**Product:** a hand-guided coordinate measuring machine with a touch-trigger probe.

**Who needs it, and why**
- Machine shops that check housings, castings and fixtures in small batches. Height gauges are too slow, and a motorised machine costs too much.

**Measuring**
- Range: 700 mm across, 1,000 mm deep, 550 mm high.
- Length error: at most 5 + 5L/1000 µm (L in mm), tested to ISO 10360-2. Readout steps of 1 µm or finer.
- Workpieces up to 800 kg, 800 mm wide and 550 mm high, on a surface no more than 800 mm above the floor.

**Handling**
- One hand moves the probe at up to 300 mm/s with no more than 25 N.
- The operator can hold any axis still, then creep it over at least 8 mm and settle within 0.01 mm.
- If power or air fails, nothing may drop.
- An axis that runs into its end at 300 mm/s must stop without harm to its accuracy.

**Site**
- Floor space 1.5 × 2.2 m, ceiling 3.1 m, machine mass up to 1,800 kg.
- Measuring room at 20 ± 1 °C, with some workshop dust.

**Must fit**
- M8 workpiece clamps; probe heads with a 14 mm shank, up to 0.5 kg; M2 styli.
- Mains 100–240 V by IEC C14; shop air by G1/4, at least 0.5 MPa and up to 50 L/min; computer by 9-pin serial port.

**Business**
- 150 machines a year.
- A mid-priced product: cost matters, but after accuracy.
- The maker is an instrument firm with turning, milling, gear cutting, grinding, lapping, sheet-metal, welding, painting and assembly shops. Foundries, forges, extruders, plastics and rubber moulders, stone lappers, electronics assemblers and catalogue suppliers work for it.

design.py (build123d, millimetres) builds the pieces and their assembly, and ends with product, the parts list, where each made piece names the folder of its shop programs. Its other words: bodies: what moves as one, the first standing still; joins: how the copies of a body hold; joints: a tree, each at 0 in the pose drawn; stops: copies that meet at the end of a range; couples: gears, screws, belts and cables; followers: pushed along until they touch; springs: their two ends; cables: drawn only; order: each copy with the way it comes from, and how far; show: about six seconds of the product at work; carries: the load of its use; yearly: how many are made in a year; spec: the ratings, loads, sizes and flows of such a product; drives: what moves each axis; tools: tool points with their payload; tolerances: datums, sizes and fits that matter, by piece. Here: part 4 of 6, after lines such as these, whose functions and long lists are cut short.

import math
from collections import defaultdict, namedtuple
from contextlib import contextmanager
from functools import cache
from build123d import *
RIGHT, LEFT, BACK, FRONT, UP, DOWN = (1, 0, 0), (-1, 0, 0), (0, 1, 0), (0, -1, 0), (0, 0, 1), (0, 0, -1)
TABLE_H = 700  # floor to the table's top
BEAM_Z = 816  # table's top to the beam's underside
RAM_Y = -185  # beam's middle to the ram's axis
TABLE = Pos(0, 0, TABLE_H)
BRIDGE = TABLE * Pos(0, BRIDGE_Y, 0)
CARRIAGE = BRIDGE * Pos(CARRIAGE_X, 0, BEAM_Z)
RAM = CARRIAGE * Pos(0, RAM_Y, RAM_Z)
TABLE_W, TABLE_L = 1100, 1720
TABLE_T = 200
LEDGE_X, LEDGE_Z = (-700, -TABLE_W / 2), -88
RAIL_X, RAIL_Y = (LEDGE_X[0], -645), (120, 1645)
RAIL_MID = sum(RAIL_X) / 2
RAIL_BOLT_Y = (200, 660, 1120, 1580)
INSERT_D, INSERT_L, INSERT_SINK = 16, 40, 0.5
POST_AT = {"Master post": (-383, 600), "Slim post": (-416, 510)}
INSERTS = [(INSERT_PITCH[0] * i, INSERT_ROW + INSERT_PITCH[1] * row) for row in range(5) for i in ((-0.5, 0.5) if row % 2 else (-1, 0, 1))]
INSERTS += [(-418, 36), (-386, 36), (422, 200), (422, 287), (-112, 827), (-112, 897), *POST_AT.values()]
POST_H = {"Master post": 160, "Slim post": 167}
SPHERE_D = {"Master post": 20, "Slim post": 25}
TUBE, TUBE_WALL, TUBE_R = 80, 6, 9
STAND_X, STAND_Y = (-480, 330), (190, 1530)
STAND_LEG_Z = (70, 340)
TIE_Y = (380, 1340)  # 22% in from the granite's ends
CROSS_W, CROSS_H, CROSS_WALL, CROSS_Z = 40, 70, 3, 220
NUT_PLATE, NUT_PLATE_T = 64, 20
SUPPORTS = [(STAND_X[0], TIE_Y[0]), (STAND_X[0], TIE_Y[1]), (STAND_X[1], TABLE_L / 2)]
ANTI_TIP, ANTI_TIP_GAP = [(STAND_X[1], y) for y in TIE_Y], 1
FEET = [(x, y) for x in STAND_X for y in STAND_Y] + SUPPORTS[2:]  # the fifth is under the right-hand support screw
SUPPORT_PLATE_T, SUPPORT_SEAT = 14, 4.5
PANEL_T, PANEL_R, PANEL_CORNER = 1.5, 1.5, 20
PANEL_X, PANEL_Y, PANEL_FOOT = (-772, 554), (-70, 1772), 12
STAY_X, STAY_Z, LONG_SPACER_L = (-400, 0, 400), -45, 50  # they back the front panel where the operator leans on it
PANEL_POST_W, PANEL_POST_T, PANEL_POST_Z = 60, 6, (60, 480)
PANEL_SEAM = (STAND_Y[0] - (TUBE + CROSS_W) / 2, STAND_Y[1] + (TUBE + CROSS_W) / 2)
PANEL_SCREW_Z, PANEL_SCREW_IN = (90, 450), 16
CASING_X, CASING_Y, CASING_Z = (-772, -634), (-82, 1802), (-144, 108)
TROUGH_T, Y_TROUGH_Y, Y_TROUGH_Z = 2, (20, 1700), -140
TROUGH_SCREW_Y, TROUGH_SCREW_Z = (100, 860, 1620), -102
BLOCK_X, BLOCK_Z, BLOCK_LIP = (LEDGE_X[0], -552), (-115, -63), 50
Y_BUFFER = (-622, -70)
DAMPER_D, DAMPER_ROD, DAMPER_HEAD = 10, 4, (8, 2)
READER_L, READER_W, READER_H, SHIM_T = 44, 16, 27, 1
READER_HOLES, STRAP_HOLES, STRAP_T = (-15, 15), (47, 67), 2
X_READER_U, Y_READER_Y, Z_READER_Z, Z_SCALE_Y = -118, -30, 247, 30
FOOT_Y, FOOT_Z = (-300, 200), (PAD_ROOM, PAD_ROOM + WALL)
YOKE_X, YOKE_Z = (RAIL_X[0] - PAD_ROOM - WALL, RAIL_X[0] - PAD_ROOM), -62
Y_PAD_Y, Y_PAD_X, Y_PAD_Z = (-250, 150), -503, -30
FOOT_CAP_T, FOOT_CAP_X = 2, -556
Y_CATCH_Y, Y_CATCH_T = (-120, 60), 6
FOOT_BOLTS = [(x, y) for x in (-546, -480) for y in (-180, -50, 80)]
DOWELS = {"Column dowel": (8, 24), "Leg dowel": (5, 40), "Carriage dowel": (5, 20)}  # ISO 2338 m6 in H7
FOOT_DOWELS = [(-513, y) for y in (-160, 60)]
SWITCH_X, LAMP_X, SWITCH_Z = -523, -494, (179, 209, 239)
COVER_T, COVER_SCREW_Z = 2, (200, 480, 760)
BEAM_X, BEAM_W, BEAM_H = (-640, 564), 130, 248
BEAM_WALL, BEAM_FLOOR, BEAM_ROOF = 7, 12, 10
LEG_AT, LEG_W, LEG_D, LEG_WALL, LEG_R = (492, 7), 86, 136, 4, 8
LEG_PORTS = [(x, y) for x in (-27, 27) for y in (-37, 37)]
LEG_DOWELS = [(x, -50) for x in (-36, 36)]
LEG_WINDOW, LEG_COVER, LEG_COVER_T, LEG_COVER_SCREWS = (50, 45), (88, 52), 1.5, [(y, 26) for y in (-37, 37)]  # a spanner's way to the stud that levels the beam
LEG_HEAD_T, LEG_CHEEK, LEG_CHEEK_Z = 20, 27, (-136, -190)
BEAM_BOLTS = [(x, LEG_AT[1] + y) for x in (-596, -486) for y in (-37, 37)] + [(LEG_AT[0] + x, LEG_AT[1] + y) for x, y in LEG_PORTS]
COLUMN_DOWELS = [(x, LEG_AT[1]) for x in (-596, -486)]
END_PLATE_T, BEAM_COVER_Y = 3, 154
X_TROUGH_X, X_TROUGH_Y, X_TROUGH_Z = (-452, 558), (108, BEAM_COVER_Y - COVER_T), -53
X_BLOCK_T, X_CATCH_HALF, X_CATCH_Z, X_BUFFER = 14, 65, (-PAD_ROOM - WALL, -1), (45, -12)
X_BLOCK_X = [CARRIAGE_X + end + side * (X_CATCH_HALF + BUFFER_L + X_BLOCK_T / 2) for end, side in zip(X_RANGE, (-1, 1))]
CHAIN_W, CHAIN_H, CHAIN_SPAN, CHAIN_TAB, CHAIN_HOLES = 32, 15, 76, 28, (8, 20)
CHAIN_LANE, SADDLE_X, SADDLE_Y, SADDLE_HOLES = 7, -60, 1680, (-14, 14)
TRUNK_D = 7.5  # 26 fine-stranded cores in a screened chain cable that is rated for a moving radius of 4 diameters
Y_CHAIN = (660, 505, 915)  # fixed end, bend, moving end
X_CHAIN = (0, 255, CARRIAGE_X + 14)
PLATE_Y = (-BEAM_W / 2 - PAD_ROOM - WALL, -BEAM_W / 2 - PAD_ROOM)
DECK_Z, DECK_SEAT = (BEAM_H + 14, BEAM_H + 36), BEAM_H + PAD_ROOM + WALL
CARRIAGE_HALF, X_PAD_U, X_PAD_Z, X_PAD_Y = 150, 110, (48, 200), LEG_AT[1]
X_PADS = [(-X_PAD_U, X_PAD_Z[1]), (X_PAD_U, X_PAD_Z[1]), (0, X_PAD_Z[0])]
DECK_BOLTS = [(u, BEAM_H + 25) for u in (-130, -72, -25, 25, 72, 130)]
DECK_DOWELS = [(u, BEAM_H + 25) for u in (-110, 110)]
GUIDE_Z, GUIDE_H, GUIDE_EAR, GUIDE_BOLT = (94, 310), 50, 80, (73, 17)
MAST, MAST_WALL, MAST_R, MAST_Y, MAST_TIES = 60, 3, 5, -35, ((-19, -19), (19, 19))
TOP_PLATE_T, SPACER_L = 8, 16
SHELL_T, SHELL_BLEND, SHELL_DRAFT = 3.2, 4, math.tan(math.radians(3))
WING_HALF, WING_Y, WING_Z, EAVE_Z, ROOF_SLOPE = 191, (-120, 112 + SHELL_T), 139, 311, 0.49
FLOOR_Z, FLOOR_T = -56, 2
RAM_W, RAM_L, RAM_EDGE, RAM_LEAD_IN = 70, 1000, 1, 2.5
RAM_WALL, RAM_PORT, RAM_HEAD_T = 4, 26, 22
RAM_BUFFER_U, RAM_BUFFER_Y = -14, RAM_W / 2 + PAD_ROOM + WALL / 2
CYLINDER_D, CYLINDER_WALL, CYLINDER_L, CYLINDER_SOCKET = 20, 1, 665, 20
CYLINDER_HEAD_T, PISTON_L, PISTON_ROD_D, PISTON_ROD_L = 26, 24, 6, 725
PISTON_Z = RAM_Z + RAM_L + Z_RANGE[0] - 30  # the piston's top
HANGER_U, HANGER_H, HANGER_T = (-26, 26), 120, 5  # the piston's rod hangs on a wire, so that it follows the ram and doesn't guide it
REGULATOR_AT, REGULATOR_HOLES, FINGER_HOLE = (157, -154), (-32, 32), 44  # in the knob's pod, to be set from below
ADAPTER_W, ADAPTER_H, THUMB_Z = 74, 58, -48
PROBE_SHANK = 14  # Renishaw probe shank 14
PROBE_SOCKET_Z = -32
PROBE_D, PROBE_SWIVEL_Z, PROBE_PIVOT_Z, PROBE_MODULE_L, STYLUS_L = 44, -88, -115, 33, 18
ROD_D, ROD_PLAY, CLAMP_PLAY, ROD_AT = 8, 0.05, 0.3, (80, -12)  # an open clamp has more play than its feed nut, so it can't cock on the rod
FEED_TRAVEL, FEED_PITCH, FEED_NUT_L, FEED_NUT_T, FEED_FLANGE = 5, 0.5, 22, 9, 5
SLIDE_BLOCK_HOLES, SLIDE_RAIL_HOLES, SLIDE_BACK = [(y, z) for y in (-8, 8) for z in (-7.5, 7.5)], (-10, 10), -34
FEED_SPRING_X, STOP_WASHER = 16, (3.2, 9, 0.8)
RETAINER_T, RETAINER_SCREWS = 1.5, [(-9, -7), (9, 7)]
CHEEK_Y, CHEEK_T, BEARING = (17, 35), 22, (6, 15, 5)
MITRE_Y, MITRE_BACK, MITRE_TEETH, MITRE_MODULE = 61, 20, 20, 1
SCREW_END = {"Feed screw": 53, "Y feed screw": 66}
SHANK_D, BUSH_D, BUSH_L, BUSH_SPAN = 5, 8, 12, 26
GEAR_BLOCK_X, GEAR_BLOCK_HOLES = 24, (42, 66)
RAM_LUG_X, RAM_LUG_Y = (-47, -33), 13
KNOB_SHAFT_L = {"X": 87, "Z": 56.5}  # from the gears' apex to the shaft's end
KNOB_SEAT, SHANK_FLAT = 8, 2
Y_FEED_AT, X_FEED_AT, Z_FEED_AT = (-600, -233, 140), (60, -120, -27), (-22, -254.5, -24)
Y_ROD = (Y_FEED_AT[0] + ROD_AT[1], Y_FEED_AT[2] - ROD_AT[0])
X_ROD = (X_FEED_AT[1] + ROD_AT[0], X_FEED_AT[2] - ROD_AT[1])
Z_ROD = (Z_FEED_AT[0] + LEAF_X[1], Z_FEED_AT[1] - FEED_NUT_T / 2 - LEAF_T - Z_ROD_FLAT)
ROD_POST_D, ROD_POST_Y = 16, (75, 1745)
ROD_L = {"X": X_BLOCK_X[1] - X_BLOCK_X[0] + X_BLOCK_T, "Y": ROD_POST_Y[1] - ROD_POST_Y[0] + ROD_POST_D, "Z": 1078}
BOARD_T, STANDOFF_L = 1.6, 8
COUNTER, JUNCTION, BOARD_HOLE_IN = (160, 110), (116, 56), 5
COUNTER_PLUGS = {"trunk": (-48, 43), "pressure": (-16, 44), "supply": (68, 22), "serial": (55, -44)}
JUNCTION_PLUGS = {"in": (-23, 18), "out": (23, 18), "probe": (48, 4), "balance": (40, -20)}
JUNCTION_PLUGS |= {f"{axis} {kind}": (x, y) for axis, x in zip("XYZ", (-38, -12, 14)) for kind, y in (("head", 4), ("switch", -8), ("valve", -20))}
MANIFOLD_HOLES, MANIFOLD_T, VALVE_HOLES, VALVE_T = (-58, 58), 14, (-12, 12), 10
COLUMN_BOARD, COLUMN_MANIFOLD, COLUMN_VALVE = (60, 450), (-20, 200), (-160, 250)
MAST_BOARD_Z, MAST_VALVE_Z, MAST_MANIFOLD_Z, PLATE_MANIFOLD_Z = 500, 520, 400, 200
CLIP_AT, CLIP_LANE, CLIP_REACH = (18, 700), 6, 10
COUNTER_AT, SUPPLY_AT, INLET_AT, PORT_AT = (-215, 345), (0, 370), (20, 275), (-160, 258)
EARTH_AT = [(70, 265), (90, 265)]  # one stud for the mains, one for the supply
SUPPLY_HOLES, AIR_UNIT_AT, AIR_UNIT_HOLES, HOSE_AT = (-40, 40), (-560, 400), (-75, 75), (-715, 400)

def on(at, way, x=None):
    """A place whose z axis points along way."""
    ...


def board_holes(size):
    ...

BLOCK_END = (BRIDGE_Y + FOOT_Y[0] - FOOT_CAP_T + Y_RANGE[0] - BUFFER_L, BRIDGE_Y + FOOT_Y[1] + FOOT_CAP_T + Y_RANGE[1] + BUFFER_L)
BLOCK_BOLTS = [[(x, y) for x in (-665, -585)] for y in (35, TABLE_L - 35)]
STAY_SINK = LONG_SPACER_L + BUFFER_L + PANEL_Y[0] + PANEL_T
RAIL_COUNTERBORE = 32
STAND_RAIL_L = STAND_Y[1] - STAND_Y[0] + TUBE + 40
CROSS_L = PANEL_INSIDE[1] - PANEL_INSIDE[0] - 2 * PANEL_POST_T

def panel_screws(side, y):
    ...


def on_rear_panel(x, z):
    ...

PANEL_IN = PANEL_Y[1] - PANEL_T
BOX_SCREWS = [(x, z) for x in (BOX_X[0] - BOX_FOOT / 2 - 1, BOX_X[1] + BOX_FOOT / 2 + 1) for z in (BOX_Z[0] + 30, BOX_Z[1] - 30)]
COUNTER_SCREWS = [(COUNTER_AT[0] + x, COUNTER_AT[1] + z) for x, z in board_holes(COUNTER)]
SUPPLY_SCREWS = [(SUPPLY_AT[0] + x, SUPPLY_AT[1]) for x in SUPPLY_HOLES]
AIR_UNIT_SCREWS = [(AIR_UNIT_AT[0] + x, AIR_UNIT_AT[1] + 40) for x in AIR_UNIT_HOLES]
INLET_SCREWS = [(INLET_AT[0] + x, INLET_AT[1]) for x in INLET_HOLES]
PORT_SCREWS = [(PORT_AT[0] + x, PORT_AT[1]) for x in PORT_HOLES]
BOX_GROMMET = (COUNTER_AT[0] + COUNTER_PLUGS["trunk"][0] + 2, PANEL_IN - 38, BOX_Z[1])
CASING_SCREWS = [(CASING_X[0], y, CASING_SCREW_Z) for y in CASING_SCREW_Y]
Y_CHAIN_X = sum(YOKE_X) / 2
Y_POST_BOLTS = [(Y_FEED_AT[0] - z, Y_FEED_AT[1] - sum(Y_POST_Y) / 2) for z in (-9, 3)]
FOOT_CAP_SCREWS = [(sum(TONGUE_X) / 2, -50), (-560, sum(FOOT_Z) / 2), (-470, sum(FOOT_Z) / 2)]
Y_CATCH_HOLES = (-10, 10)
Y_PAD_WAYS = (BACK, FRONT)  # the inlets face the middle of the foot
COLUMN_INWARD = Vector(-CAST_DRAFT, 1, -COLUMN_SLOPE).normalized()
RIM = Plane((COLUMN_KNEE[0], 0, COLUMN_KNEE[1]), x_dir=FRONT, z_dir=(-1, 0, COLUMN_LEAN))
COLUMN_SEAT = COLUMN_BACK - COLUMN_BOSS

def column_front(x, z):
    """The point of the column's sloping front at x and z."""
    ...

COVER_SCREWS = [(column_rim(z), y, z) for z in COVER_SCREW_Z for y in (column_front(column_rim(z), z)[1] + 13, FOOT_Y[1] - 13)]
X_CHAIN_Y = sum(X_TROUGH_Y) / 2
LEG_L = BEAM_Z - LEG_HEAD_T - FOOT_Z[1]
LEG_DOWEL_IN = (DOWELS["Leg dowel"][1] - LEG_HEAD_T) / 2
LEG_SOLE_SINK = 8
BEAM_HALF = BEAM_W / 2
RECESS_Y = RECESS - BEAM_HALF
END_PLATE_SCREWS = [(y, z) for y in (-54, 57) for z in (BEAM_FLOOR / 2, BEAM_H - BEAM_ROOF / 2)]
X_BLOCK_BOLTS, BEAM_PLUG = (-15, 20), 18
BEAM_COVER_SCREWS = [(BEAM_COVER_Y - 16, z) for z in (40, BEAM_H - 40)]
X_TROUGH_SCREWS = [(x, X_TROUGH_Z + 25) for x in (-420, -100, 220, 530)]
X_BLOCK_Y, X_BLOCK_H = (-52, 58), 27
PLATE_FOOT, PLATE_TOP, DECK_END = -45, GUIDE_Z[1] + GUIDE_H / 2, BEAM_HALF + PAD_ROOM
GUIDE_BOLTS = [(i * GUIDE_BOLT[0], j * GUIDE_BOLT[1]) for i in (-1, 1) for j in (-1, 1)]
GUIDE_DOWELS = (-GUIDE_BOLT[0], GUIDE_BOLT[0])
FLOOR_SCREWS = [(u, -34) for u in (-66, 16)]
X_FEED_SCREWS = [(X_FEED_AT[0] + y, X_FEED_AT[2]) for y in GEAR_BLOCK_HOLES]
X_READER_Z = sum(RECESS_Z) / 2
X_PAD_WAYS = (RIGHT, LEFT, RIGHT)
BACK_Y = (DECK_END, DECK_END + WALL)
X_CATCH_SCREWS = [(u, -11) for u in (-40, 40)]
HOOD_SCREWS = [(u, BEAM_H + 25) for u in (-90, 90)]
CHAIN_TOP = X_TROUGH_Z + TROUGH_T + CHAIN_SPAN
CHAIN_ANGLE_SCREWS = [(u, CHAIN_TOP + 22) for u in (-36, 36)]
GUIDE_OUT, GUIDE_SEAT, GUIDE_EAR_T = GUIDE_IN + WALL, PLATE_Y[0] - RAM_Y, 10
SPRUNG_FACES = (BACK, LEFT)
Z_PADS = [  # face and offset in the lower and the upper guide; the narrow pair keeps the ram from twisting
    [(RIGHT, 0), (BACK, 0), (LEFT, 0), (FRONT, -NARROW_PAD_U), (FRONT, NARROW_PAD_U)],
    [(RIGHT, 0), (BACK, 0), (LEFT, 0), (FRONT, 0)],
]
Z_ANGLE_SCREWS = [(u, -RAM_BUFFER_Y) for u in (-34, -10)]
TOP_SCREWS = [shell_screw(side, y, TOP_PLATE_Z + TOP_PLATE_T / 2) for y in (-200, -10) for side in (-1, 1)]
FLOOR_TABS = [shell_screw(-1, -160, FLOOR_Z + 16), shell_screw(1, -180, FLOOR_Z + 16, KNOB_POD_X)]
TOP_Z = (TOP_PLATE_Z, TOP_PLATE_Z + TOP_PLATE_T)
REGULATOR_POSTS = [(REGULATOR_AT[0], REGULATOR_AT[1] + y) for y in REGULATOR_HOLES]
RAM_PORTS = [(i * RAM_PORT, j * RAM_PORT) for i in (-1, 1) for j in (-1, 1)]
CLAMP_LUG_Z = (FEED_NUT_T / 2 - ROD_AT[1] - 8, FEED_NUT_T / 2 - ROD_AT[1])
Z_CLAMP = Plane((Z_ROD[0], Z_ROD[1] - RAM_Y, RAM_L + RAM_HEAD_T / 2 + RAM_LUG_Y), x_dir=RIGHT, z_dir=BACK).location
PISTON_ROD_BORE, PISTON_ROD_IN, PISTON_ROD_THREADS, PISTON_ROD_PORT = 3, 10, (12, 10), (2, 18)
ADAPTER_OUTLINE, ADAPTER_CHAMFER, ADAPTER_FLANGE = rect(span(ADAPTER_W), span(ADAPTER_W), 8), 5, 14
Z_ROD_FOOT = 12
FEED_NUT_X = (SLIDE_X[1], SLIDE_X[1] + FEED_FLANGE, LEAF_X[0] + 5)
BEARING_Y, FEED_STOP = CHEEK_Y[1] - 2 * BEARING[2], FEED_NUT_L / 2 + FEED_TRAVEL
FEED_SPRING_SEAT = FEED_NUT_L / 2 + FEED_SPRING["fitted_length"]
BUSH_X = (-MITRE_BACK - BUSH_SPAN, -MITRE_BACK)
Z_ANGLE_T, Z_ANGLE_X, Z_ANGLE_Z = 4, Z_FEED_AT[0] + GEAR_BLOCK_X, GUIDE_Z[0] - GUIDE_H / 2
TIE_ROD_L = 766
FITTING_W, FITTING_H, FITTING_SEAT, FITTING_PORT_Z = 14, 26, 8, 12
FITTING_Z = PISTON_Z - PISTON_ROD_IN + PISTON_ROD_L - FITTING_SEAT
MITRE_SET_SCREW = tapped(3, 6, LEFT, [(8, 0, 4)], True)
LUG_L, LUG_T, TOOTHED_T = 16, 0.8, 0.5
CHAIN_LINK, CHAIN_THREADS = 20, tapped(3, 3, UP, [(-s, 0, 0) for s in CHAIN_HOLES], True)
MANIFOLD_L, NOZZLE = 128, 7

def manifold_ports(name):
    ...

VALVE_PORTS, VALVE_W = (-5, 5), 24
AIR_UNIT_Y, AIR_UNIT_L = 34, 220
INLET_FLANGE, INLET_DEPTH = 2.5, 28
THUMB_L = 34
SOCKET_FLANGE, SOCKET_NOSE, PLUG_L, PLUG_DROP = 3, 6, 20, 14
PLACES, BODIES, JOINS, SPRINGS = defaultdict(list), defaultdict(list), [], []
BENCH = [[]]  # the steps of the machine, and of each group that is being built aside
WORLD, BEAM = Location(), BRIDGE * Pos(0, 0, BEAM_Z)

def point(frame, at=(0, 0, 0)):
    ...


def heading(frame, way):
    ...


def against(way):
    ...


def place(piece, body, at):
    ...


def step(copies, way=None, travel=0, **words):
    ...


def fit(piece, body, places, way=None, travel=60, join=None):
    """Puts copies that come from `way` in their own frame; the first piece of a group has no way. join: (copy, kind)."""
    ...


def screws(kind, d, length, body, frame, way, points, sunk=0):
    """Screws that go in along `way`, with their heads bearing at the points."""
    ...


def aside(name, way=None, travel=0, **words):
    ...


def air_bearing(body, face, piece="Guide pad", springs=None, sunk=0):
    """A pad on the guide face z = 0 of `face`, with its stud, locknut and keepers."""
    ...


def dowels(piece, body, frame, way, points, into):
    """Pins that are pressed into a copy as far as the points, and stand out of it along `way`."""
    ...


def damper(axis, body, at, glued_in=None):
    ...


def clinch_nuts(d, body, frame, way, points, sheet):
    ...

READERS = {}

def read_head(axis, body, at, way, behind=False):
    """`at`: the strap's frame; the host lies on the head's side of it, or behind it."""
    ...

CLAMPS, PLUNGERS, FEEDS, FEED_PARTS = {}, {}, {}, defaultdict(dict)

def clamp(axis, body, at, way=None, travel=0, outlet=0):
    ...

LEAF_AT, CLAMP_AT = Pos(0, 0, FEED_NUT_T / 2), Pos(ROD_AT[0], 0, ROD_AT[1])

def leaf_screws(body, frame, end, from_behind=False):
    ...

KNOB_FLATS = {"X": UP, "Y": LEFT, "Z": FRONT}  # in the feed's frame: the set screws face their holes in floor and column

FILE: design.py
def fine_feed(axis, link, at, holder, jaw):
    """The screw in its bearings, and the sprung nut on its ball slide. `jaw` is the frame of the nut, its leaf and the clamp."""
    parts, shaft, along = FEED_PARTS[axis], f"{axis} screw", lambda y, x=RIGHT: at * on((0, y, 0), BACK, x)
    FEEDS[axis] = at
    parts["holder"] = fit(holder, link, at)
    for y in (BEARING_Y, BEARING_Y + BEARING[2]):
        step([place("Bearing outer ring", link, along(y)), place("Bearing inner ring", shaft, along(y))], heading(at, BACK), 70)
    fit("Bearing retainer", link, along(CHEEK_Y[1]), UP, 60)
    screws("Button", 3, 8, link, at, FRONT, [(x, CHEEK_Y[1] + RETAINER_T, z) for x, z in RETAINER_SCREWS])
    parts["screw"] = fit("Y feed screw" if axis == "Y" else "Feed screw", shaft, along(0, LEFT), DOWN, 60)
    fit("Spacer ring", shaft, along(CHEEK_Y[1]), UP, 60)
    fit("Locknut M6x0.5", shaft, along(CHEEK_Y[1] + 1), UP, 60)
    step([place("Slide rail", link, at), place("Slide block", f"{axis} jaw", at)], heading(at, UP), 50)
    screws("Cap", 3, 16, link, at, RIGHT, [(SLIDE_BACK, y, 0) for y in SLIDE_RAIL_HOLES])
    ends = [(FEED_SPRING_X, y, 0) for y in (FEED_SPRING_SEAT, FEED_NUT_L / 2)]
    SPRINGS.append({"copy": fit("Feed spring", link, at * on(ends[1], BACK), DOWN, 40), "from": [link, point(at, ends[0])], "to": [f"{axis} jaw", point(at, ends[1])]})
    parts["nut"] = fit("Feed nut", f"{axis} jaw", jaw, heading(jaw.inverse() * at, FRONT), 40)
    screws("Cap", 3, 8, f"{axis} jaw", at, LEFT, [(FEED_NUT_X[1], y, z) for y, z in SLIDE_BLOCK_HOLES], 30)
    parts["washer"] = fit("Stop washer", shaft, at * on((0, -FEED_STOP, 0), FRONT), UP, 15)
    screws("Button", 3, 6, shaft, at, BACK, [(0, -FEED_STOP - STOP_WASHER[2], 0)])
    if axis != "Y":
        knob, half_tooth = f"{axis} knob", Rot(0, 0, 180 / MITRE_TEETH)
        gears = along(MITRE_Y - MITRE_BACK, UP), at * on((-MITRE_BACK, MITRE_Y, 0), RIGHT, UP) * half_tooth
        for x in (BUSH_X[1] - BUSH_L, BUSH_X[0]):
            fit("Knob bush", link, at * on((x, MITRE_Y, 0), RIGHT), DOWN, 40, (parts["holder"], "press"))
        parts["gears"] = [fit("Mitre gear", shaft, gears[0], UP, 50), fit("Mitre gear", knob, gears[1], heading(gears[1].inverse() * at, BACK), 40)]
        parts["shaft"] = fit(f"{axis} knob shaft", knob, at * on((0, MITRE_Y, 0), LEFT, KNOB_FLATS[axis]), UP, 50)
        for body, gear, r in zip((shaft, knob), gears, (SHANK_D / 2, SHANK_D / 2 - 0.01)):
            screws("Set", 3, 5, body, gear, LEFT, [(r + 5, 0, MITRE_SET_SCREW[0].at[2])])


def feed_knob(axis, body, at):
    """It slips on to its shaft, and a set screw bears on the flat."""
    fit("Knob", body, at, UP, 40)
    screws("Set", 3, 6, body, at, LEFT, [(SHANK_FLAT + 6, 0, KNOB_SEAT / 2)])


def screwed_on(piece, body, at, holes, length):
    fit(piece, body, at, UP, 40)
    screws("Cap", 3, length, body, at, DOWN, [(x, 0, length - 6) for x in holes])
    return at


def board(piece, body, at, size):
    fit(piece, body, at, UP, 40)
    screws("Button", 3, 5, body, at, DOWN, [(x, y, BOARD_T) for x, y in board_holes(size)])
    return at


# ---- Stand
RAIL_LEVEL = STAND_LEG_Z[1] + TUBE / 2
RAIL_TOP = RAIL_LEVEL + TUBE / 2
rails = [fit("Stand rail", "frame", Pos(STAND_X[0], TABLE_L / 2, RAIL_LEVEL))]
ties = fit("Stand tie", "frame", [Pos(sum(STAND_X) / 2, y, RAIL_LEVEL) for y in TIE_Y], RIGHT, 100, (rails[0], "weld"))
rails.append(fit("Stand rail", "frame", Pos(STAND_X[1], TABLE_L / 2, RAIL_LEVEL), RIGHT, 100))
JOINS += [[tie, rails[1], "weld"] for tie in ties]
for y, seam, out in zip(STAND_Y, PANEL_SEAM, (FRONT, BACK)):
    legs = [fit("Stand leg", "frame", Pos(x, y, sum(STAND_LEG_Z) / 2), out, 200, (rail, "weld")) for x, rail in zip(STAND_X, rails)]
    for x, leg in zip(STAND_X, legs):
        fit("Foot plate", "frame", Pos(x, y, STAND_LEG_Z[0] - NUT_PLATE_T), out, 200, (leg, "weld"))
    cross = fit("Cross rail", "frame", Pos(sum(PANEL_X) / 2, seam, CROSS_Z), out, 200, (legs[0], "weld"))
    JOINS.append([cross, legs[1], "weld"])
    fit("Panel post", "frame", [Pos(sum(PANEL_X) / 2 + s * (CROSS_L + PANEL_POST_T) / 2, seam, 0) for s in (-1, 1)], out, 200, (cross, "weld"))
fifth_leg = fit("Stand leg", "frame", Pos(*FEET[-1], sum(STAND_LEG_Z) / 2), DOWN, 200, (rails[1], "weld"))
fit("Foot plate", "frame", Pos(*FEET[-1], STAND_LEG_Z[0] - NUT_PLATE_T), DOWN, 200, (fifth_leg, "weld"))
for x, y in SUPPORTS + ANTI_TIP:
    fit("Nut plate", "frame", Pos(x, y, RAIL_TOP), UP, 60, (rails[STAND_X.index(x)], "weld"))
for x, rail in zip(STAND_X, rails):
    fit("Tube end", "frame", [on((x, TABLE_L / 2 + out[1] * STAND_RAIL_L / 2, RAIL_LEVEL), out, RIGHT) for out in (FRONT, BACK)], UP, 30, (rail, "press"))
fit("Locknut M20x1.5", "frame", [Pos(x, y, STAND_LEG_Z[0] - NUT_PLATE_T - 10) for x, y in FEET], DOWN, 40)
fit("Levelling foot", "frame", [Pos(x, y, 0) for x, y in FEET], DOWN, 80)
fit("Locknut M20x1.5", "frame", [Pos(x, y, RAIL_TOP + NUT_PLATE_T) for x, y in SUPPORTS + ANTI_TIP], UP, 40)
UNDERSIDE = TABLE_H - TABLE_T
supports = fit("Support screw", "frame", [Pos(x, y, UNDERSIDE - SUPPORT_PLATE_T + SUPPORT_SEAT) for x, y in SUPPORTS], UP, 80)
fit("Support screw", "frame", [Pos(x, y, UNDERSIDE - ANTI_TIP_GAP) for x, y in ANTI_TIP], UP, 80)

# ---- Granite
# The scales lie on elastic tape and are fixed at their middle only, so that glass and metal expand apart.
SCALES = {"Y": (370, 1080, 18), "X": (-510, 765, 18), "Z": (265, 650, 7)}  # start, length, width
with aside("table", UP, 300):
    granite = fit("Granite table", "frame", TABLE)
    plates = fit("Support plate", "frame", [Pos(x, y, UNDERSIDE) for x, y in SUPPORTS], DOWN, 40, (granite, "glue"))
    fit("Table insert", "frame", [TABLE * Pos(x, y, -INSERT_SINK) for x, y in INSERTS], UP, 60, (granite, "glue"))
    rail = fit("Granite rail", "frame", TABLE, UP, 150, (granite, "glue"))
    screws("Cap", 8, 70, "frame", TABLE, DOWN, [(RAIL_MID, y, -RAIL_COUNTERBORE) for y in RAIL_BOLT_Y], RAIL_COUNTERBORE)
    fit("Y scale", "frame", TABLE * on((RAIL_MID, SCALES["Y"][0], 0), UP, BACK), UP, 40, (rail, "glue"))
    fit("Channel strip", "frame", TABLE, UP, 150, (granite, "glue"))
stays = [TABLE * on((x, STAY_SINK, STAY_Z), FRONT) for x in STAY_X]
fit("Long spacer", "frame", stays, UP, 20)
fit("Buffer", "frame", [at * Pos(0, 0, LONG_SPACER_L) for at in stays], UP, 20)
JOINS += [[plate, support, "rests"] for plate, support in zip(plates, supports)]
Y_STOPS = []
for end, piece in enumerate(("Front block", "Rear block")):
    post = TABLE * Pos(Y_ROD[0], ROD_POST_Y[end], BLOCK_Z[1])
    with aside(piece.lower(), UP, 200):
        fit(piece, "frame", TABLE)
        fit("Rod post", "frame", post, UP, 40)
        screws("Cap", 6, 25, "frame", post, UP, [(0, 0, -15)])
        Y_STOPS.append(fit("Buffer", "frame", TABLE * on((Y_BUFFER[0], BLOCK_END[end], Y_BUFFER[1]), (BACK, FRONT)[end]), UP, 20))
    screws("Cap", 8, 30, "frame", TABLE, DOWN, [(x, y, BLOCK_Z[1] - 9) for x, y in BLOCK_BOLTS[end]])

# ---- Bridge
with aside("bridge", UP, 300):
    fit("Foot", "bridge", BRIDGE)
    for y, way in zip(Y_PAD_Y, Y_PAD_WAYS):
        air_bearing("bridge", BRIDGE * on((Y_PAD_X, y, 0), UP, way), "Carrying pad")
        air_bearing("bridge", BRIDGE * on((RAIL_X[1], y, Y_PAD_Z), RIGHT, way))
        air_bearing("bridge", BRIDGE * on((RAIL_X[0], y, Y_PAD_Z), LEFT, way), springs="Disc springs")
    foot_caps = []
    for y, face, out in zip((FOOT_Y[0] - FOOT_CAP_T, FOOT_Y[1]), (0, FOOT_CAP_T), (FRONT, BACK)):
        damper("Y", "bridge", BRIDGE * on((Y_BUFFER[0], y + FOOT_CAP_T - face, Y_BUFFER[1]), out))
        foot_caps.append(fit("Foot cap", "bridge", BRIDGE * Pos(0, y, 0), out, 60))
        screws("Button", 4, 10, "bridge", BRIDGE, against(out), [(x, y + face, z) for x, z in FOOT_CAP_SCREWS])
    read_head("Y", "bridge", BRIDGE * on((RAIL_MID, Y_READER_Y, FOOT_Z[1]), UP, BACK), UP)
    column_pin = DOWELS["Column dowel"][1] / 2
    dowels("Column dowel", "bridge", BRIDGE, UP, [(x, y, FOOT_Z[1] - column_pin) for x, y in FOOT_DOWELS], "Foot")
    fit("Column", "bridge", BRIDGE, UP, 150)
    screws("Cap", 8, 30, "bridge", BRIDGE, UP, [(x, y, FOOT_Z[0]) for x, y in FOOT_BOLTS])
    Y_JAW = BRIDGE * on(Y_FEED_AT, RIGHT, DOWN)
    with aside("Y feed", path=[[0, 26, 0], [-200, 0, 0]]):
        fine_feed("Y", "bridge", BRIDGE * on(Y_FEED_AT, LEFT, DOWN), "Y feed post", Y_JAW)
        fit("Leaf", "Y jaw", Y_JAW * LEAF_AT, UP, 40)
        leaf_screws("Y jaw", Y_JAW, 0)
        clamp("Y", "Y jaw", Y_JAW * CLAMP_AT, BACK, 60, outlet=90)
        leaf_screws("Y jaw", Y_JAW, 1)
    screws("Cap", 5, 25, "bridge", BRIDGE, UP, [(x, y, FOOT_Z[0]) for x, y in Y_POST_BOLTS])
    feed_knob("Y", "Y screw", FEEDS["Y"] * on((0, SCREW_END["Y feed screw"] - KNOB_SEAT, 0), BACK, KNOB_FLATS["Y"]))
    in_column = lambda at, x=BACK: BRIDGE * on((COLUMN_SEAT, *at), LEFT, x)
    COLUMN_AIR = screwed_on("Column manifold", "bridge", in_column(COLUMN_MANIFOLD), MANIFOLD_HOLES, 20)
    VALVES = {"Y": screwed_on("Clamp valve", "bridge", in_column(COLUMN_VALVE), VALVE_HOLES, 16)}
    COLUMN_JUNCTION = board("Junction board", "bridge", in_column(COLUMN_BOARD), JUNCTION)
    on_column = lambda x: [BRIDGE * on(column_front(x, z), against(COLUMN_INWARD)) for z in SWITCH_Z]
    fit("Clamp switch", "bridge", on_column(SWITCH_X), UP, 40)
    fit("Clamp lamp", "bridge", on_column(LAMP_X), UP, 40)
    dowels("Column dowel", "bridge", BEAM, UP, [(x, y, -column_pin) for x, y in COLUMN_DOWELS], "Column")
    fit("Beam", "bridge", BEAM, UP, 100)
    screws("Cap", 10, 25, "bridge", BEAM, DOWN, [(x, y, BEAM_FLOOR) for x, y in BEAM_BOLTS[:4]], BEAM_H)
    LEG = BRIDGE * Pos(*LEG_AT, 0)
    with aside("leg", DOWN, 60):
        fit("Leg sole", "bridge", LEG * Pos(0, 0, FOOT_Z[0]))
        air_bearing("bridge", LEG * on((0, 0, 0), UP, BACK), "Carrying pad", sunk=LEG_L)
        pad_steps = [BENCH[-1].pop() for _ in range(3)][::-1]  # the pad goes on after the sole's bolts
        fit("Leg", "bridge", LEG * Pos(0, 0, FOOT_Z[1]), UP, 40)
        screws("Cap", 10, 25, "bridge", LEG, UP, [(x, y, FOOT_Z[0] + LEG_SOLE_SINK + 1) for x, y in LEG_PORTS])
        BENCH[-1] += pad_steps
        dowels("Leg dowel", "bridge", LEG, UP, [(x, y, BEAM_Z - LEG_HEAD_T - LEG_DOWEL_IN) for x, y in LEG_DOWELS], "Leg")
        fit("Leg head", "bridge", LEG * Pos(0, 0, BEAM_Z), UP, 200)
    screws("Cap", 10, 50, "bridge", BEAM, DOWN, [(x, y, BEAM_FLOOR) for x, y in BEAM_BOLTS[4:]], BEAM_H)
    fit("Beam plug", "bridge", [BEAM * Pos(x, y, BEAM_H) for x, y in BEAM_BOLTS], UP, 20, ("Beam-1", "press"))
    fit("X scale", "bridge", BEAM * on((SCALES["X"][0], RECESS_Y, X_READER_Z), FRONT, RIGHT), UP, 40, ("Beam-1", "glue"))
    fit("Name plate", "bridge", BEAM, FRONT, 40, ("Beam-1", "glue"))
    for x, face, out in zip((BEAM_X[0] - END_PLATE_T, BEAM_X[1]), (0, END_PLATE_T), (LEFT, RIGHT)):
        fit("End plate", "bridge", BEAM * Pos(x, 0, 0), out, 40)
        screws("Button", 4, 12, "bridge", BEAM, against(out), [(x + face, y, z) for y, z in END_PLATE_SCREWS])
for y in Y_CATCH_Y:
    fit("Y catch", "bridge", BRIDGE * Pos(Y_CHAIN_X, y, YOKE_Z), LEFT, 60)
    screws("Button", 4, 16, "bridge", BRIDGE, UP, [(Y_CHAIN_X, y + s, YOKE_Z - Y_CATCH_T) for s in Y_CATCH_HOLES])
RODS = {"Y": fit("Y rod", "frame", TABLE * on((Y_ROD[0], ROD_POST_Y[0] - ROD_POST_D / 2, Y_ROD[1]), BACK), UP, ROD_L["Y"] + 50)}
screws("Set", 5, 6, "frame", TABLE, DOWN, [(Y_ROD[0], y, Y_ROD[1] + ROD_D / 2 + 6) for y in ROD_POST_Y])
fit("Plain chain end", "bridge", TABLE * on((Y_CHAIN_X, Y_CHAIN[2], YOKE_Z), DOWN, FRONT), UP, 40)
screws("Button", 3, 8, "bridge", TABLE, UP, [(Y_CHAIN_X, Y_CHAIN[2] + s, YOKE_Z - 3) for s in CHAIN_HOLES])
with aside("Y trough", DOWN, 80):
    fit("Y trough", "frame", TABLE)
    clinch_nuts(4, "frame", TABLE, RIGHT, [(x + PANEL_T + TROUGH_T, y, z) for x, y, z in CASING_SCREWS], "Y trough")
    fit("Cable clamp", "frame", TABLE * Pos(Y_CHAIN_X, SADDLE_Y, Y_TROUGH_Z + TROUGH_T), UP, 60)
    screws("Button", 3, 8, "frame", TABLE, UP, [(Y_CHAIN_X + s, SADDLE_Y, Y_TROUGH_Z) for s in SADDLE_HOLES])
screws("Button", 5, 12, "frame", TABLE, RIGHT, [(LEDGE_X[0] - TROUGH_T, y, TROUGH_SCREW_Z) for y in TROUGH_SCREW_Y])
fit("Chain end", "frame", TABLE * on((Y_CHAIN_X, Y_CHAIN[0], Y_TROUGH_Z + TROUGH_T), UP, FRONT), UP, 200)
screws("Button", 3, 5, "frame", TABLE, UP, [(Y_CHAIN_X, Y_CHAIN[0] + s, Y_TROUGH_Z) for s in CHAIN_HOLES])

# ---- Carriage
with aside("carriage", FRONT, 300):
    fit("Carriage", "carriage", CARRIAGE)
    for (u, z), way in zip(X_PADS, X_PAD_WAYS):
        air_bearing("carriage", CARRIAGE * on((u, -BEAM_HALF, z), FRONT, way), "Guide pad" if u else "Carrying pad")  # the ram's overhang leans on the low pad
    for (u, _), way in zip(X_PADS[:2], X_PAD_WAYS):
        air_bearing("carriage", CARRIAGE * on((u, X_PAD_Y, BEAM_H), UP, way))
    read_head("X", "carriage", CARRIAGE * on((X_READER_U, PLATE_Y[1] + STRAP_T, X_READER_Z), FRONT, RIGHT), DOWN, behind=True)
    PLATE_AIR = screwed_on("Plate manifold", "carriage", CARRIAGE * on((0, PLATE_Y[0], PLATE_MANIFOLD_Z), FRONT, RIGHT), MANIFOLD_HOLES, 20)
    for level, piece in enumerate(("Lower guide", "Upper guide")):
        guide = CARRIAGE * Pos(0, RAM_Y, GUIDE_Z[level])
        dowels("Carriage dowel", "carriage", guide, FRONT, [(u, GUIDE_SEAT + DOWELS["Carriage dowel"][1] / 2, 0) for u in GUIDE_DOWELS], "Carriage")
        with aside(piece.lower(), FRONT, 100):
            fit(piece, "carriage", guide)
            for face, u in Z_PADS[level]:
                on_ram = guide * on(Vector(face) * RAM_W / 2 + (u, 0, 0), face, (UP, DOWN)[level])
                air_bearing("carriage", on_ram, "Narrow pad" if u else "Guide pad", "Disc springs" if face in SPRUNG_FACES else None)
        screws("Cap", 5, 25, "carriage", guide, BACK, [(u, GUIDE_SEAT - GUIDE_EAR_T, z) for u, z in GUIDE_BOLTS])
    Z_STOPS = [fit("Buffer", "carriage", guide * Pos(RAM_BUFFER_U, RAM_BUFFER_Y, GUIDE_H / 2), UP, 30)]
    read_head("Z", "carriage", CARRIAGE * on((GUIDE_OUT, RAM_Y + Z_SCALE_Y, Z_READER_Z), RIGHT, UP), UP)
    X_FEED = CARRIAGE * on(X_FEED_AT, DOWN, BACK)
    with aside("X feed", FRONT, 120):
        fine_feed("X", "carriage", X_FEED, "Gear block", X_FEED)
        fit("Leaf", "X jaw", X_FEED * LEAF_AT, UP, 40)
        leaf_screws("X jaw", X_FEED, 0)
    screws("Cap", 4, 25, "carriage", CARRIAGE, FRONT, [(u, PLATE_Y[1], z) for u, z in X_FEED_SCREWS])
    fit("Z feed angle", "carriage", CARRIAGE, FRONT, 60)
    screws("Button", 4, 12, "carriage", CARRIAGE, UP, [(u, RAM_Y + y, Z_ANGLE_Z - Z_ANGLE_T) for u, y in Z_ANGLE_SCREWS])
    with aside("cover floor", DOWN, 110):
        fit("Cover floor", "carriage", CARRIAGE)
        for at, way in FLOOR_TABS:
            clinch_nuts(4, "carriage", CARRIAGE, way, [Vector(at) + Vector(way) * FLOOR_T], "Cover floor")
        REGULATOR = CARRIAGE * on((*REGULATOR_AT, FLOOR_Z + FLOOR_T + LONG_SPACER_L), DOWN, BACK)
        with aside("regulator", UP, 70):
            fit("Balance regulator", "carriage", REGULATOR)
            fit("Long spacer", "carriage", [REGULATOR * Pos(x, 0, 0) for x in REGULATOR_HOLES], UP, 20)
        screws("Button", 4, 8, "carriage", CARRIAGE, UP, [(*p, FLOOR_Z) for p in REGULATOR_POSTS])
    screws("Button", 4, 10, "carriage", CARRIAGE, BACK, [(u, PLATE_Y[0] - FLOOR_T, z) for u, z in FLOOR_SCREWS])
    Z_FEED = CARRIAGE * on(Z_FEED_AT, FRONT, RIGHT)
    with aside("Z feed", FRONT, 80):
        fine_feed("Z", "carriage", Z_FEED, "Gear block", Z_FEED)
    screws("Button", 4, 12, "carriage", CARRIAGE, LEFT, [(Z_ANGLE_X + Z_ANGLE_T, Z_FEED_AT[1], Z_FEED_AT[2] + y) for y in GEAR_BLOCK_HOLES])
    with aside("Z rod", FRONT, 60):
        RODS["Z"] = fit("Z rod", "Z jaw", CARRIAGE * Pos(*Z_ROD, Z_FEED_AT[2] - Z_ROD_FOOT))
        fit("Leaf", "Z jaw", Z_FEED * LEAF_AT, DOWN, 20)
        leaf_screws("Z jaw", Z_FEED, 1, from_behind=True)
    leaf_screws("Z jaw", Z_FEED, 0)
with aside("X rod", BACK, 250):
    RODS["X"] = fit("X rod", "bridge", BEAM * on((X_BLOCK_X[0] - X_BLOCK_T / 2, *X_ROD), RIGHT))
    clamp("X", "X jaw", X_FEED * CLAMP_AT, RIGHT, 400, outlet=-90)
    X_STOPS = []
    for x, out in zip(X_BLOCK_X, (LEFT, RIGHT)):
        fit("X end block", "bridge", BEAM * Pos(x, 0, 0), out, 30)
        screws("Set", 5, 6, "bridge", BEAM, UP, [(x, X_ROD[0], X_ROD[1] - ROD_D / 2 - 6)])
        X_STOPS.append(fit("Buffer", "bridge", BEAM * on((x - out[0] * X_BLOCK_T / 2, *X_BUFFER), against(out)), UP, 20))
screws("Cap", 6, 30, "bridge", BEAM, UP, [(x, y, 7 - X_BLOCK_H) for x in X_BLOCK_X for y in X_BLOCK_BOLTS])
leaf_screws("X jaw", X_FEED, 1)
dowels("Carriage dowel", "carriage", CARRIAGE, BACK, [(u, DECK_END - DOWELS["Carriage dowel"][1] / 2, z) for u, z in DECK_DOWELS], "Carriage")
with aside("back plate", BACK, 200):
    fit("Back plate", "carriage", CARRIAGE)
    for (u, z), way in zip(X_PADS, X_PAD_WAYS):
        air_bearing("carriage", CARRIAGE * on((u, BEAM_HALF, z), BACK, way), *(("Guide pad", "Disc springs") if u else ("Narrow pad", "Light disc springs")))
    with aside("X catch", FRONT, 40):
        catch = fit("X catch", "carriage", CARRIAGE)
        air_bearing("carriage", CARRIAGE * on((0, X_PAD_Y, 0), DOWN, LEFT), springs="Disc springs")  # with it the carriage bears 70 N at the lowered probe
        for out in (LEFT, RIGHT):
            damper("X", "carriage", CARRIAGE * on((out[0] * (X_CATCH_HALF - DAMPER_HEAD[1]), *X_BUFFER), out), catch)
    screws("Cap", 6, 25, "carriage", CARRIAGE, FRONT, [(u, BACK_Y[1], z) for u, z in X_CATCH_SCREWS])
    fit("Chain angle", "carriage", CARRIAGE, BACK, 40)
    screws("Button", 4, 8, "carriage", CARRIAGE, FRONT, [(u, BACK_Y[1] + TROUGH_T, z) for u, z in CHAIN_ANGLE_SCREWS])
    fit("Hexagon spacer", "carriage", [CARRIAGE * on((u, BACK_Y[1], z), BACK) for u, z in HOOD_SCREWS], UP, 30)
screws("Cap", 6, 30, "carriage", CARRIAGE, FRONT, [(u, BACK_Y[1], z) for u, z in DECK_BOLTS])
fit("Chain end", "carriage", BEAM * on((X_CHAIN[2], X_CHAIN_Y, CHAIN_TOP), DOWN, RIGHT), UP, 60)
screws("Button", 3, 5, "carriage", BEAM, DOWN, [(X_CHAIN[2] - s, X_CHAIN_Y, CHAIN_TOP + TROUGH_T) for s in CHAIN_HOLES])
with aside("beam cover", BACK, 100):
    fit("Beam cover", "bridge", BEAM)
    for x, way in zip(BEAM_X, (RIGHT, LEFT)):
        clinch_nuts(4, "bridge", BEAM, way, [(x + way[0] * COVER_T, *p) for p in BEAM_COVER_SCREWS], "Beam cover")
for x, way in zip(BEAM_X, (RIGHT, LEFT)):
    screws("Button", 4, 8, "bridge", BEAM, way, [(x - way[0] * END_PLATE_T, *p) for p in BEAM_COVER_SCREWS])
with aside("X trough", DOWN, 100):
    fit("X trough", "bridge", BEAM)
    clinch_nuts(4, "bridge", BEAM, FRONT, [(x, X_TROUGH_Y[1] - TROUGH_T, z) for x, z in X_TROUGH_SCREWS], "X trough")
    fit("Cable clamp", "bridge", BEAM * on((SADDLE_X, X_CHAIN_Y, X_TROUGH_Z + TROUGH_T), UP, FRONT), UP, 80)
    screws("Button", 3, 8, "bridge", BEAM, UP, [(SADDLE_X, X_CHAIN_Y + s, X_TROUGH_Z) for s in SADDLE_HOLES])
    fit("Chain end", "bridge", BEAM * Pos(X_CHAIN[0], X_CHAIN_Y, X_TROUGH_Z + TROUGH_T), UP, 80)
    screws("Button", 3, 5, "bridge", BEAM, UP, [(X_CHAIN[0] - s, X_CHAIN_Y, X_TROUGH_Z) for s in CHAIN_HOLES])
screws("Button", 4, 6, "bridge", BEAM, FRONT, [(x, BEAM_COVER_Y, z) for x, z in X_TROUGH_SCREWS])

# ---- Mast and ram
TIE_ROD_TOP = TOP_Z[1] + 8
fit("Tie rod", "carriage", [CARRIAGE * Pos(u, MAST_Y + y, TIE_ROD_TOP) for u, y in MAST_TIES], UP, 60)
with aside("mast", UP, TIE_ROD_L + 20):
    fit("Mast", "carriage", CARRIAGE * Pos(0, MAST_Y, DECK_SEAT))
    on_mast = lambda way, z, x=UP, off=0: CARRIAGE * on(Vector(0, MAST_Y, z) + Vector(way) * (MAST / 2 + off), way, x)
    MAST_AIR = screwed_on("Mast manifold", "carriage", on_mast(LEFT, MAST_MANIFOLD_Z), MANIFOLD_HOLES, 20)
    VALVES |= {axis: screwed_on("Clamp valve", "carriage", on_mast(way, MAST_VALVE_Z), VALVE_HOLES, 16) for axis, way in (("X", LEFT), ("Z", RIGHT))}
    screwed_on("Cable clip", "carriage", on_mast(FRONT, CLIP_AT[1], RIGHT) * Pos(CLIP_AT[0], 0, 0), [0], 20)
    fit("Board stud", "carriage", [on_mast(BACK, MAST_BOARD_Z) * Pos(x, y, 0) for x, y in board_holes(JUNCTION)], UP, 20)
    MAST_JUNCTION = board("Junction board", "carriage", on_mast(BACK, MAST_BOARD_Z, off=STANDOFF_L), JUNCTION)
RAM_TOP, PISTON_ROD_AT = RAM * Pos(0, 0, RAM_L), CARRIAGE * Pos(0, RAM_Y, PISTON_Z - PISTON_ROD_IN)
with aside("ram", UP, RAM_L + 400):
    fit("Ram", "ram", RAM)
    fit("Z scale", "ram", RAM * on((RAM_W / 2, Z_SCALE_Y, SCALES["Z"][0]), RIGHT, UP), UP, 20, ("Ram-1", "glue"))
    with aside("counterbalance", UP, CYLINDER_L + 40):
        fit("Ram head", "ram", RAM_TOP)
        fit("Cylinder head", "ram", RAM_TOP, DOWN, 40)
        fit("Cylinder tube", "ram", RAM_TOP * Pos(0, 0, CYLINDER_SOCKET - CYLINDER_HEAD_T), DOWN, 40, ("Cylinder head-1", "glue"))
        with aside("piston", DOWN, PISTON_ROD_L + 360):
            fit("Piston rod", "carriage", PISTON_ROD_AT)
            fit("Piston", "carriage", CARRIAGE * Pos(0, RAM_Y, PISTON_Z), DOWN, 30, ("Piston rod-1", "glue"))  # thread lock: the thin tube has no shoulder to tighten on
    screws("Cap", 5, 35, "ram", RAM_TOP, DOWN, [(x, y, RAM_HEAD_T) for x, y in RAM_PORTS])
    clamp("Z", "ram", RAM * Z_CLAMP, FRONT, 60)
    screws("Cap", 5, 16, "ram", RAM * Z_CLAMP, UP, [(x, RAM_LUG_Y, CLAMP_LUG_Z[0]) for x in RAM_LUG_X])
NUT_M4, NUT_M6 = 3.2, 5.2
with aside("top plate", UP, 80):
    fit("Top plate", "carriage", CARRIAGE)
    upper_stop = CARRIAGE * on((RAM_BUFFER_U, RAM_Y + RAM_BUFFER_Y, TOP_Z[0]), DOWN)
    fit("Hexagon spacer", "carriage", upper_stop, UP, 30)
    Z_STOPS.append(fit("Buffer", "carriage", upper_stop * Pos(0, 0, SPACER_L), UP, 30))
fit("Nut M6", "carriage", [CARRIAGE * Pos(u, MAST_Y + y, TOP_Z[1]) for u, y in MAST_TIES], UP, 50)

ROD_FITTING, HANGER = CARRIAGE * Pos(0, RAM_Y, FITTING_Z), CARRIAGE * Pos(0, RAM_Y, TOP_Z[1] + HANGER_H)
BALANCE_SWITCH = ROD_FITTING * on((0, -FITTING_W / 2, FITTING_PORT_Z), FRONT)
fit("Rod fitting", "carriage", ROD_FITTING, UP, 30)
fit("Balance switch", "carriage", BALANCE_SWITCH, UP, 20)
fit("Hanger wire", "carriage", ROD_FITTING * Pos(0, 0, FITTING_H), UP, 20)
fit("Hanger post", "carriage", [HANGER * Pos(u, 0, -HANGER_H) for u in HANGER_U], UP, 20)
fit("Hanger bar", "carriage", HANGER, UP, 30)
screws("Button", 4, 12, "carriage", HANGER, DOWN, [(u, 0, HANGER_T) for u in HANGER_U])
fit("Nut M6", "carriage", HANGER * Pos(0, 0, HANGER_T), UP, 20)
PROBE_SOCKET = RAM * on((0, ADAPTER_W / 2, PROBE_SOCKET_Z), BACK, DOWN)
PROBE_PLUG = PROBE_SOCKET * Pos(0, 0, SOCKET_FLANGE)
with aside("probe adapter", DOWN, 60):
    fit("Probe adapter", "ram", RAM)
    fit("Probe socket", "ram", PROBE_SOCKET, UP, 30)
screws("Cap", 5, 25, "ram", RAM, UP, [(x, y, -ADAPTER_FLANGE) for x, y in RAM_PORTS], ADAPTER_H)
step([place("Probe head", "ram", RAM), place("Probe swivel", "swivel", RAM), place("Probe module", "probe", RAM)], DOWN, 60)
fit("Thumb screw", "ram", RAM * on((PROBE_SHANK / 2 - 0.01 + THUMB_L, 0, THUMB_Z), RIGHT), UP, 50)
fit("Probe plug", "ram", PROBE_PLUG, UP, 20)
STYLUS = RAM * Pos(0, 0, PROBE_PIVOT_Z - PROBE_MODULE_L)
fit("Stylus", "probe", STYLUS, DOWN, 20)


# ---- Covers
def shell_screws(length, seats):
    for at, way in seats:
        screws("Button", 4, length, "carriage", CARRIAGE, way, [Vector(at) - Vector(way) * SHELL_T])


fit("Front shell", "carriage", CARRIAGE, FRONT, 300)
fit("Rear shell", "carriage", CARRIAGE, BACK, 300)
shell_screws(10, TOP_SCREWS)
shell_screws(8, FLOOR_TABS)
screws("Button", 4, 8, "carriage", CARRIAGE, FRONT, [(u, WING_Y[1], z) for u, z in HOOD_SCREWS])
for axis in "XZ":  # these two knobs come off before the front shell does
    feed_knob(axis, f"{axis} knob", FEEDS[axis] * on((KNOB_SEAT - KNOB_SHAFT_L[axis], MITRE_Y, 0), LEFT, KNOB_FLATS[axis]))
leg_side = LEG * Pos(LEG_W / 2, 0, FOOT_Z[1])
fit("Leg cover", "bridge", leg_side, RIGHT, 30)
screws("Button", 3, 6, "bridge", leg_side, LEFT, [(LEG_COVER_T, y, z) for y, z in LEG_COVER_SCREWS])
fit("Column cover", "bridge", BRIDGE * RIM.location, UP, 60)
screws("Button", 4, 10, "bridge", BRIDGE, against(RIM.z_dir), [Vector(p) + RIM.z_dir * COVER_T for p in COVER_SCREWS])
with aside("casing", LEFT, 200):
    fit("Casing", "frame", TABLE)
    fit("Casing cheek", "frame", [TABLE * Pos(CASING_X[1] - PANEL_T / 2, y, 0) * Rot(0, 0, turn) for y, turn in zip(CASING_Y, (0, 180))], DOWN, 30, ("Casing-1", "weld"))
    for y, out in zip((CASING_Y[0], CASING_Y[1] - PANEL_T), (FRONT, BACK)):
        fit("Casing cap", "frame", TABLE * Pos(0, y, 0), out, 30, ("Casing-1", "weld"))
screws("Button", 4, 6, "frame", TABLE, RIGHT, CASING_SCREWS)

# ---- Supplies and panels
inside_panel = lambda at, off=0: (at[0], PANEL_IN - off, at[1])
outside_panel = lambda places, off=0: [(x, PANEL_Y[1] + off, z) for x, z in places]
SUPPLY, AIR_UNIT = Pos(*inside_panel(SUPPLY_AT)), Pos(*on_rear_panel(*AIR_UNIT_AT))
with aside("rear panel", BACK, 300):
    fit("Rear panel", "frame", WORLD)
    earth_studs = [on(on_rear_panel(*p), FRONT, UP) for p in EARTH_AT]
    fit("Earth stud", "frame", earth_studs, DOWN, 30, ("Rear panel-1", "press"))
    clinch_nuts(3, "frame", WORLD, FRONT, [inside_panel(p) for p in INLET_SCREWS], "Rear panel")
    fit("Board spacer", "frame", [on(inside_panel(p), FRONT) for p in COUNTER_SCREWS], UP, 20)
    screws("Button", 3, 5, "frame", WORLD, FRONT, outside_panel(COUNTER_SCREWS))
    COUNTER_BOARD = board("Counter board", "frame", on(inside_panel(COUNTER_AT, STANDOFF_L), FRONT, RIGHT), COUNTER)
    fit("Power supply", "frame", SUPPLY, FRONT, 40)
    fit("Serial port", "frame", Pos(*on_rear_panel(*PORT_AT)), FRONT, 40)
    screws("Button", 3, 5, "frame", WORLD, FRONT, outside_panel(SUPPLY_SCREWS))
    fit("Jack post", "frame", [on(p, BACK) for p in outside_panel(PORT_SCREWS)], UP, 20)
    fit("Mains inlet", "frame", Pos(*on_rear_panel(*INLET_AT)), BACK, 50)
    screws("Button", 3, 6, "frame", WORLD, FRONT, outside_panel(INLET_SCREWS, INLET_FLANGE))
    for piece, height in (("Toothed washer", PANEL_T), ("Earth terminal", PANEL_T + TOOTHED_T), ("Earth nut", PANEL_T + TOOTHED_T + LUG_T)):
        fit(piece, "frame", [at * Pos(0, 0, height) for at in earth_studs], UP, 30)
    with aside("electronics cover", FRONT, 100):
        fit("Electronics cover", "frame", WORLD)
        clinch_nuts(3, "frame", WORLD, FRONT, [inside_panel(p, PANEL_T) for p in BOX_SCREWS], "Electronics cover")
        fit("Grommet", "frame", Pos(*BOX_GROMMET) * Pos(0, 0, -PANEL_T), UP, 20)
    screws("Button", 3, 5, "frame", WORLD, FRONT, outside_panel(BOX_SCREWS))
    fit("Grommet", "frame", on(inside_panel(HOSE_AT), BACK), UP, 20)
    fit("Air unit", "frame", AIR_UNIT, BACK, 40)
    screws("Button", 5, 8, "frame", WORLD, BACK, [inside_panel(p) for p in AIR_UNIT_SCREWS])
fit("Front panel", "frame", WORLD, FRONT, 300)
fit("Left panel", "frame", WORLD, LEFT, 100)
fit("Right panel", "frame", WORLD, RIGHT, 100)
for side, way in enumerate((RIGHT, LEFT)):
    screws("Button", 5, 8, "frame", WORLD, way, [p for y in PANEL_SEAM for s in (-1, 1) for p in panel_screws(side, y + s * PANEL_SCREW_IN)])
for post, (x, y) in POST_AT.items():
    fit(post, "frame", TABLE * Pos(x, y, 0), UP, 40)
    fit(f"Reference sphere {SPHERE_D[post]}", "frame", TABLE * Pos(x, y, POST_H[post]), UP, 30)


# ================================================================ Hoses, tubes and cables

CABLES = []
TUBE_3, HOSE_6, TRUNK, LEAD_3, LEAD_2 = (3, "#3f7fd0 plastic"), (6, "#3f7fd0 plastic"), (TRUNK_D, "#55585a rubber"), (3, "black rubber"), (2.4, "black rubber")


def via(body, frame, *points):
    return [(body, Vector(point(frame, p))) for p in points]


def leaving(body, at, length, origin=(0, 0, 0)):
    """A cable's end on the z axis of a place, and its first corner."""
    return via(body, at * Pos(*origin), (0, 0, 0), (0, 0, length))


def run(kind, start, *ways, to=(), radius=None):
    """Lays a cable through corners, each rounded to a little over three diameters."""
    corners = start + sum(ways, []) + list(to)[::-1]
    lines = [(b[1] - a[1]).normalized() for a, b in zip(corners, corners[1:])]
    through = [(*corners[0], lines[0])]
    for (body, at), into, out in zip(corners[1:], lines, lines[1:]):
        leg = max((radius or 3.15 * kind[0]) * math.tan(math.radians(into.get_angle(out)) / 2), 1.5)
        if (at - into * leg - through[-1][1]).dot(into) > 1:
            through.append((body, at - into * leg, into))
        through.append((body, at + out * leg, out))
    through.append((*corners[-1], lines[-1]))
    CABLES.append({"d": kind[0], "finish": kind[1], "through": [[body, [round(c, 2) for c in at], [round(c, 3) for c in way]] for body, at, way in through]})


at_frame, at_table = lambda *p: via("frame", WORLD, *p), lambda *p: via("frame", TABLE, *p)
at_bridge, at_beam = lambda *p: via("bridge", BRIDGE, *p), lambda *p: via("bridge", BEAM, *p)
at_carriage, at_ram = lambda *p: via("carriage", CARRIAGE, *p), lambda *p: via("ram", RAM, *p)
nozzle = lambda body, at, name, k, length: leaving(body, at, length, (manifold_ports(name)[k], 0, MANIFOLD_T + NOZZLE))
hose_end = lambda body, at, side, length: leaving(body, at * on((side * (MANIFOLD_L / 2 + NOZZLE), 0, MANIFOLD_T / 2), (side, 0, 0)), length)
valve_port = lambda body, axis, k, length: leaving(body, VALVES[axis], length, (VALVE_PORTS[k], 0, VALVE_T + NOZZLE))
valve_coil = lambda body, axis: leaving(body, VALVES[axis] * on((40, 0, VALVE_T / 2), RIGHT), 18)
column_plug = lambda name, length, side=0: leaving("bridge", COLUMN_JUNCTION * Pos(side, 0, 0), length, (*JUNCTION_PLUGS[name], BOARD_T))
mast_plug = lambda name, length: leaving("carriage", MAST_JUNCTION, length, (*JUNCTION_PLUGS[name], BOARD_T))
counter_plug = lambda name, length, side=0: leaving("frame", COUNTER_BOARD * Pos(0, side, 0), length, (*COUNTER_PLUGS[name], BOARD_T))
reader_end = lambda body, axis, side, z, length: leaving(body, READERS[axis] * on((side * READER_L / 2, 0, z), (side, 0, 0)), length)

CHAIN_R = (CHAIN_SPAN - CHAIN_H) / 2
Y_RUN_Z, X_RUN_Z = Y_TROUGH_Z + TROUGH_T + CHAIN_H / 2, X_TROUGH_Z + TROUGH_T + CHAIN_H / 2
Y_TURN, X_TURN, OVER_FOOT = Y_CHAIN[1] - CHAIN_R, X_CHAIN[1] + CHAIN_R, FOOT_Z[1] + 8


def y_loop(lane):
    x, top = Y_CHAIN_X + lane, Y_RUN_Z + 2 * CHAIN_R
    return at_table((x, Y_CHAIN[0] - CHAIN_LINK, Y_RUN_Z), (x, Y_TURN, Y_RUN_Z)) + via("bridge", TABLE, (x, Y_TURN, top), (x, Y_CHAIN[2] - CHAIN_LINK, top))


def x_loop(lane):
    y, top = X_CHAIN_Y + lane, X_RUN_Z + 2 * CHAIN_R
    return at_beam((X_CHAIN[0] + CHAIN_LINK, y, X_RUN_Z), (X_TURN, y, X_RUN_Z)) + via("carriage", BEAM, (X_TURN, y, top), (X_CHAIN[2] + CHAIN_LINK, y, top))


for loop in (y_loop, x_loop):
    run((CHAIN_H, "black plastic"), loop(0), radius=CHAIN_R)
for kind, lane, start, rise, end in (
    (HOSE_6, CHAIN_LANE, leaving("frame", AIR_UNIT * on((-AIR_UNIT_L / 2, AIR_UNIT_Y, 0), LEFT), 46) + at_frame((Y_CHAIN_X + CHAIN_LANE, 1738, HOSE_AT[1])), -155,
     hose_end("bridge", COLUMN_AIR, -1, 40) + at_bridge((-588, -140, COLUMN_MANIFOLD[1]))),
    (TRUNK, -CHAIN_LANE, counter_plug("trunk", 28.4) + at_frame((BOX_GROMMET[0] - 2, BOX_GROMMET[1], 470), (Y_CHAIN_X - CHAIN_LANE, BOX_GROMMET[1], 470)), -172,
     column_plug("in", 112) + at_bridge((-588, -172, 290))),
):
    x, top = Y_CHAIN_X + lane, Y_RUN_Z + 2 * CHAIN_R
    run(kind, start, at_frame((x, start[-1][1].Y, TABLE_H + Y_RUN_Z)), y_loop(lane),
        at_bridge((x, rise - 52, top), (-757, rise, top), (-757, rise, OVER_FOOT), (-588, rise, OVER_FOOT)), to=end)
WAY_Z = BEAM_Z + X_RUN_Z
run(HOSE_6, hose_end("bridge", COLUMN_AIR, 1, 60), at_bridge((-580, 125, 280), (-580, 125, WAY_Z), (-400, 125, WAY_Z), (-200, X_CHAIN_Y - CHAIN_LANE, WAY_Z)), x_loop(-CHAIN_LANE),
    at_carriage((-58, X_CHAIN_Y - CHAIN_LANE, X_RUN_Z + 2 * CHAIN_R), (-58, 104, 150), (-58, 104, 296)), to=hose_end("carriage", MAST_AIR, -1, 33))
run(TRUNK, column_plug("out", 120), at_bridge((-596, 134, 620), (-596, 134, WAY_Z), (-400, 134, WAY_Z), (-200, X_CHAIN_Y + CHAIN_LANE, WAY_Z)), x_loop(CHAIN_LANE),
    at_carriage((-76, X_CHAIN_Y + CHAIN_LANE, X_RUN_Z + 2 * CHAIN_R), (-76, 106.5, 150), (-76, 106.5, 325), (-10, 38, 335)), to=mast_plug("in", 33))
run(HOSE_6, hose_end("carriage", MAST_AIR, 1, 21), at_carriage((-37, -108, 492), (-37, -108, 250), (-93, -108, 250)), to=hose_end("carriage", PLATE_AIR, -1, 22))

# ---- Tubes to the bridge's pads and the Y clamp
column_nozzle = lambda k, length: nozzle("bridge", COLUMN_AIR, "Column manifold", k, length)
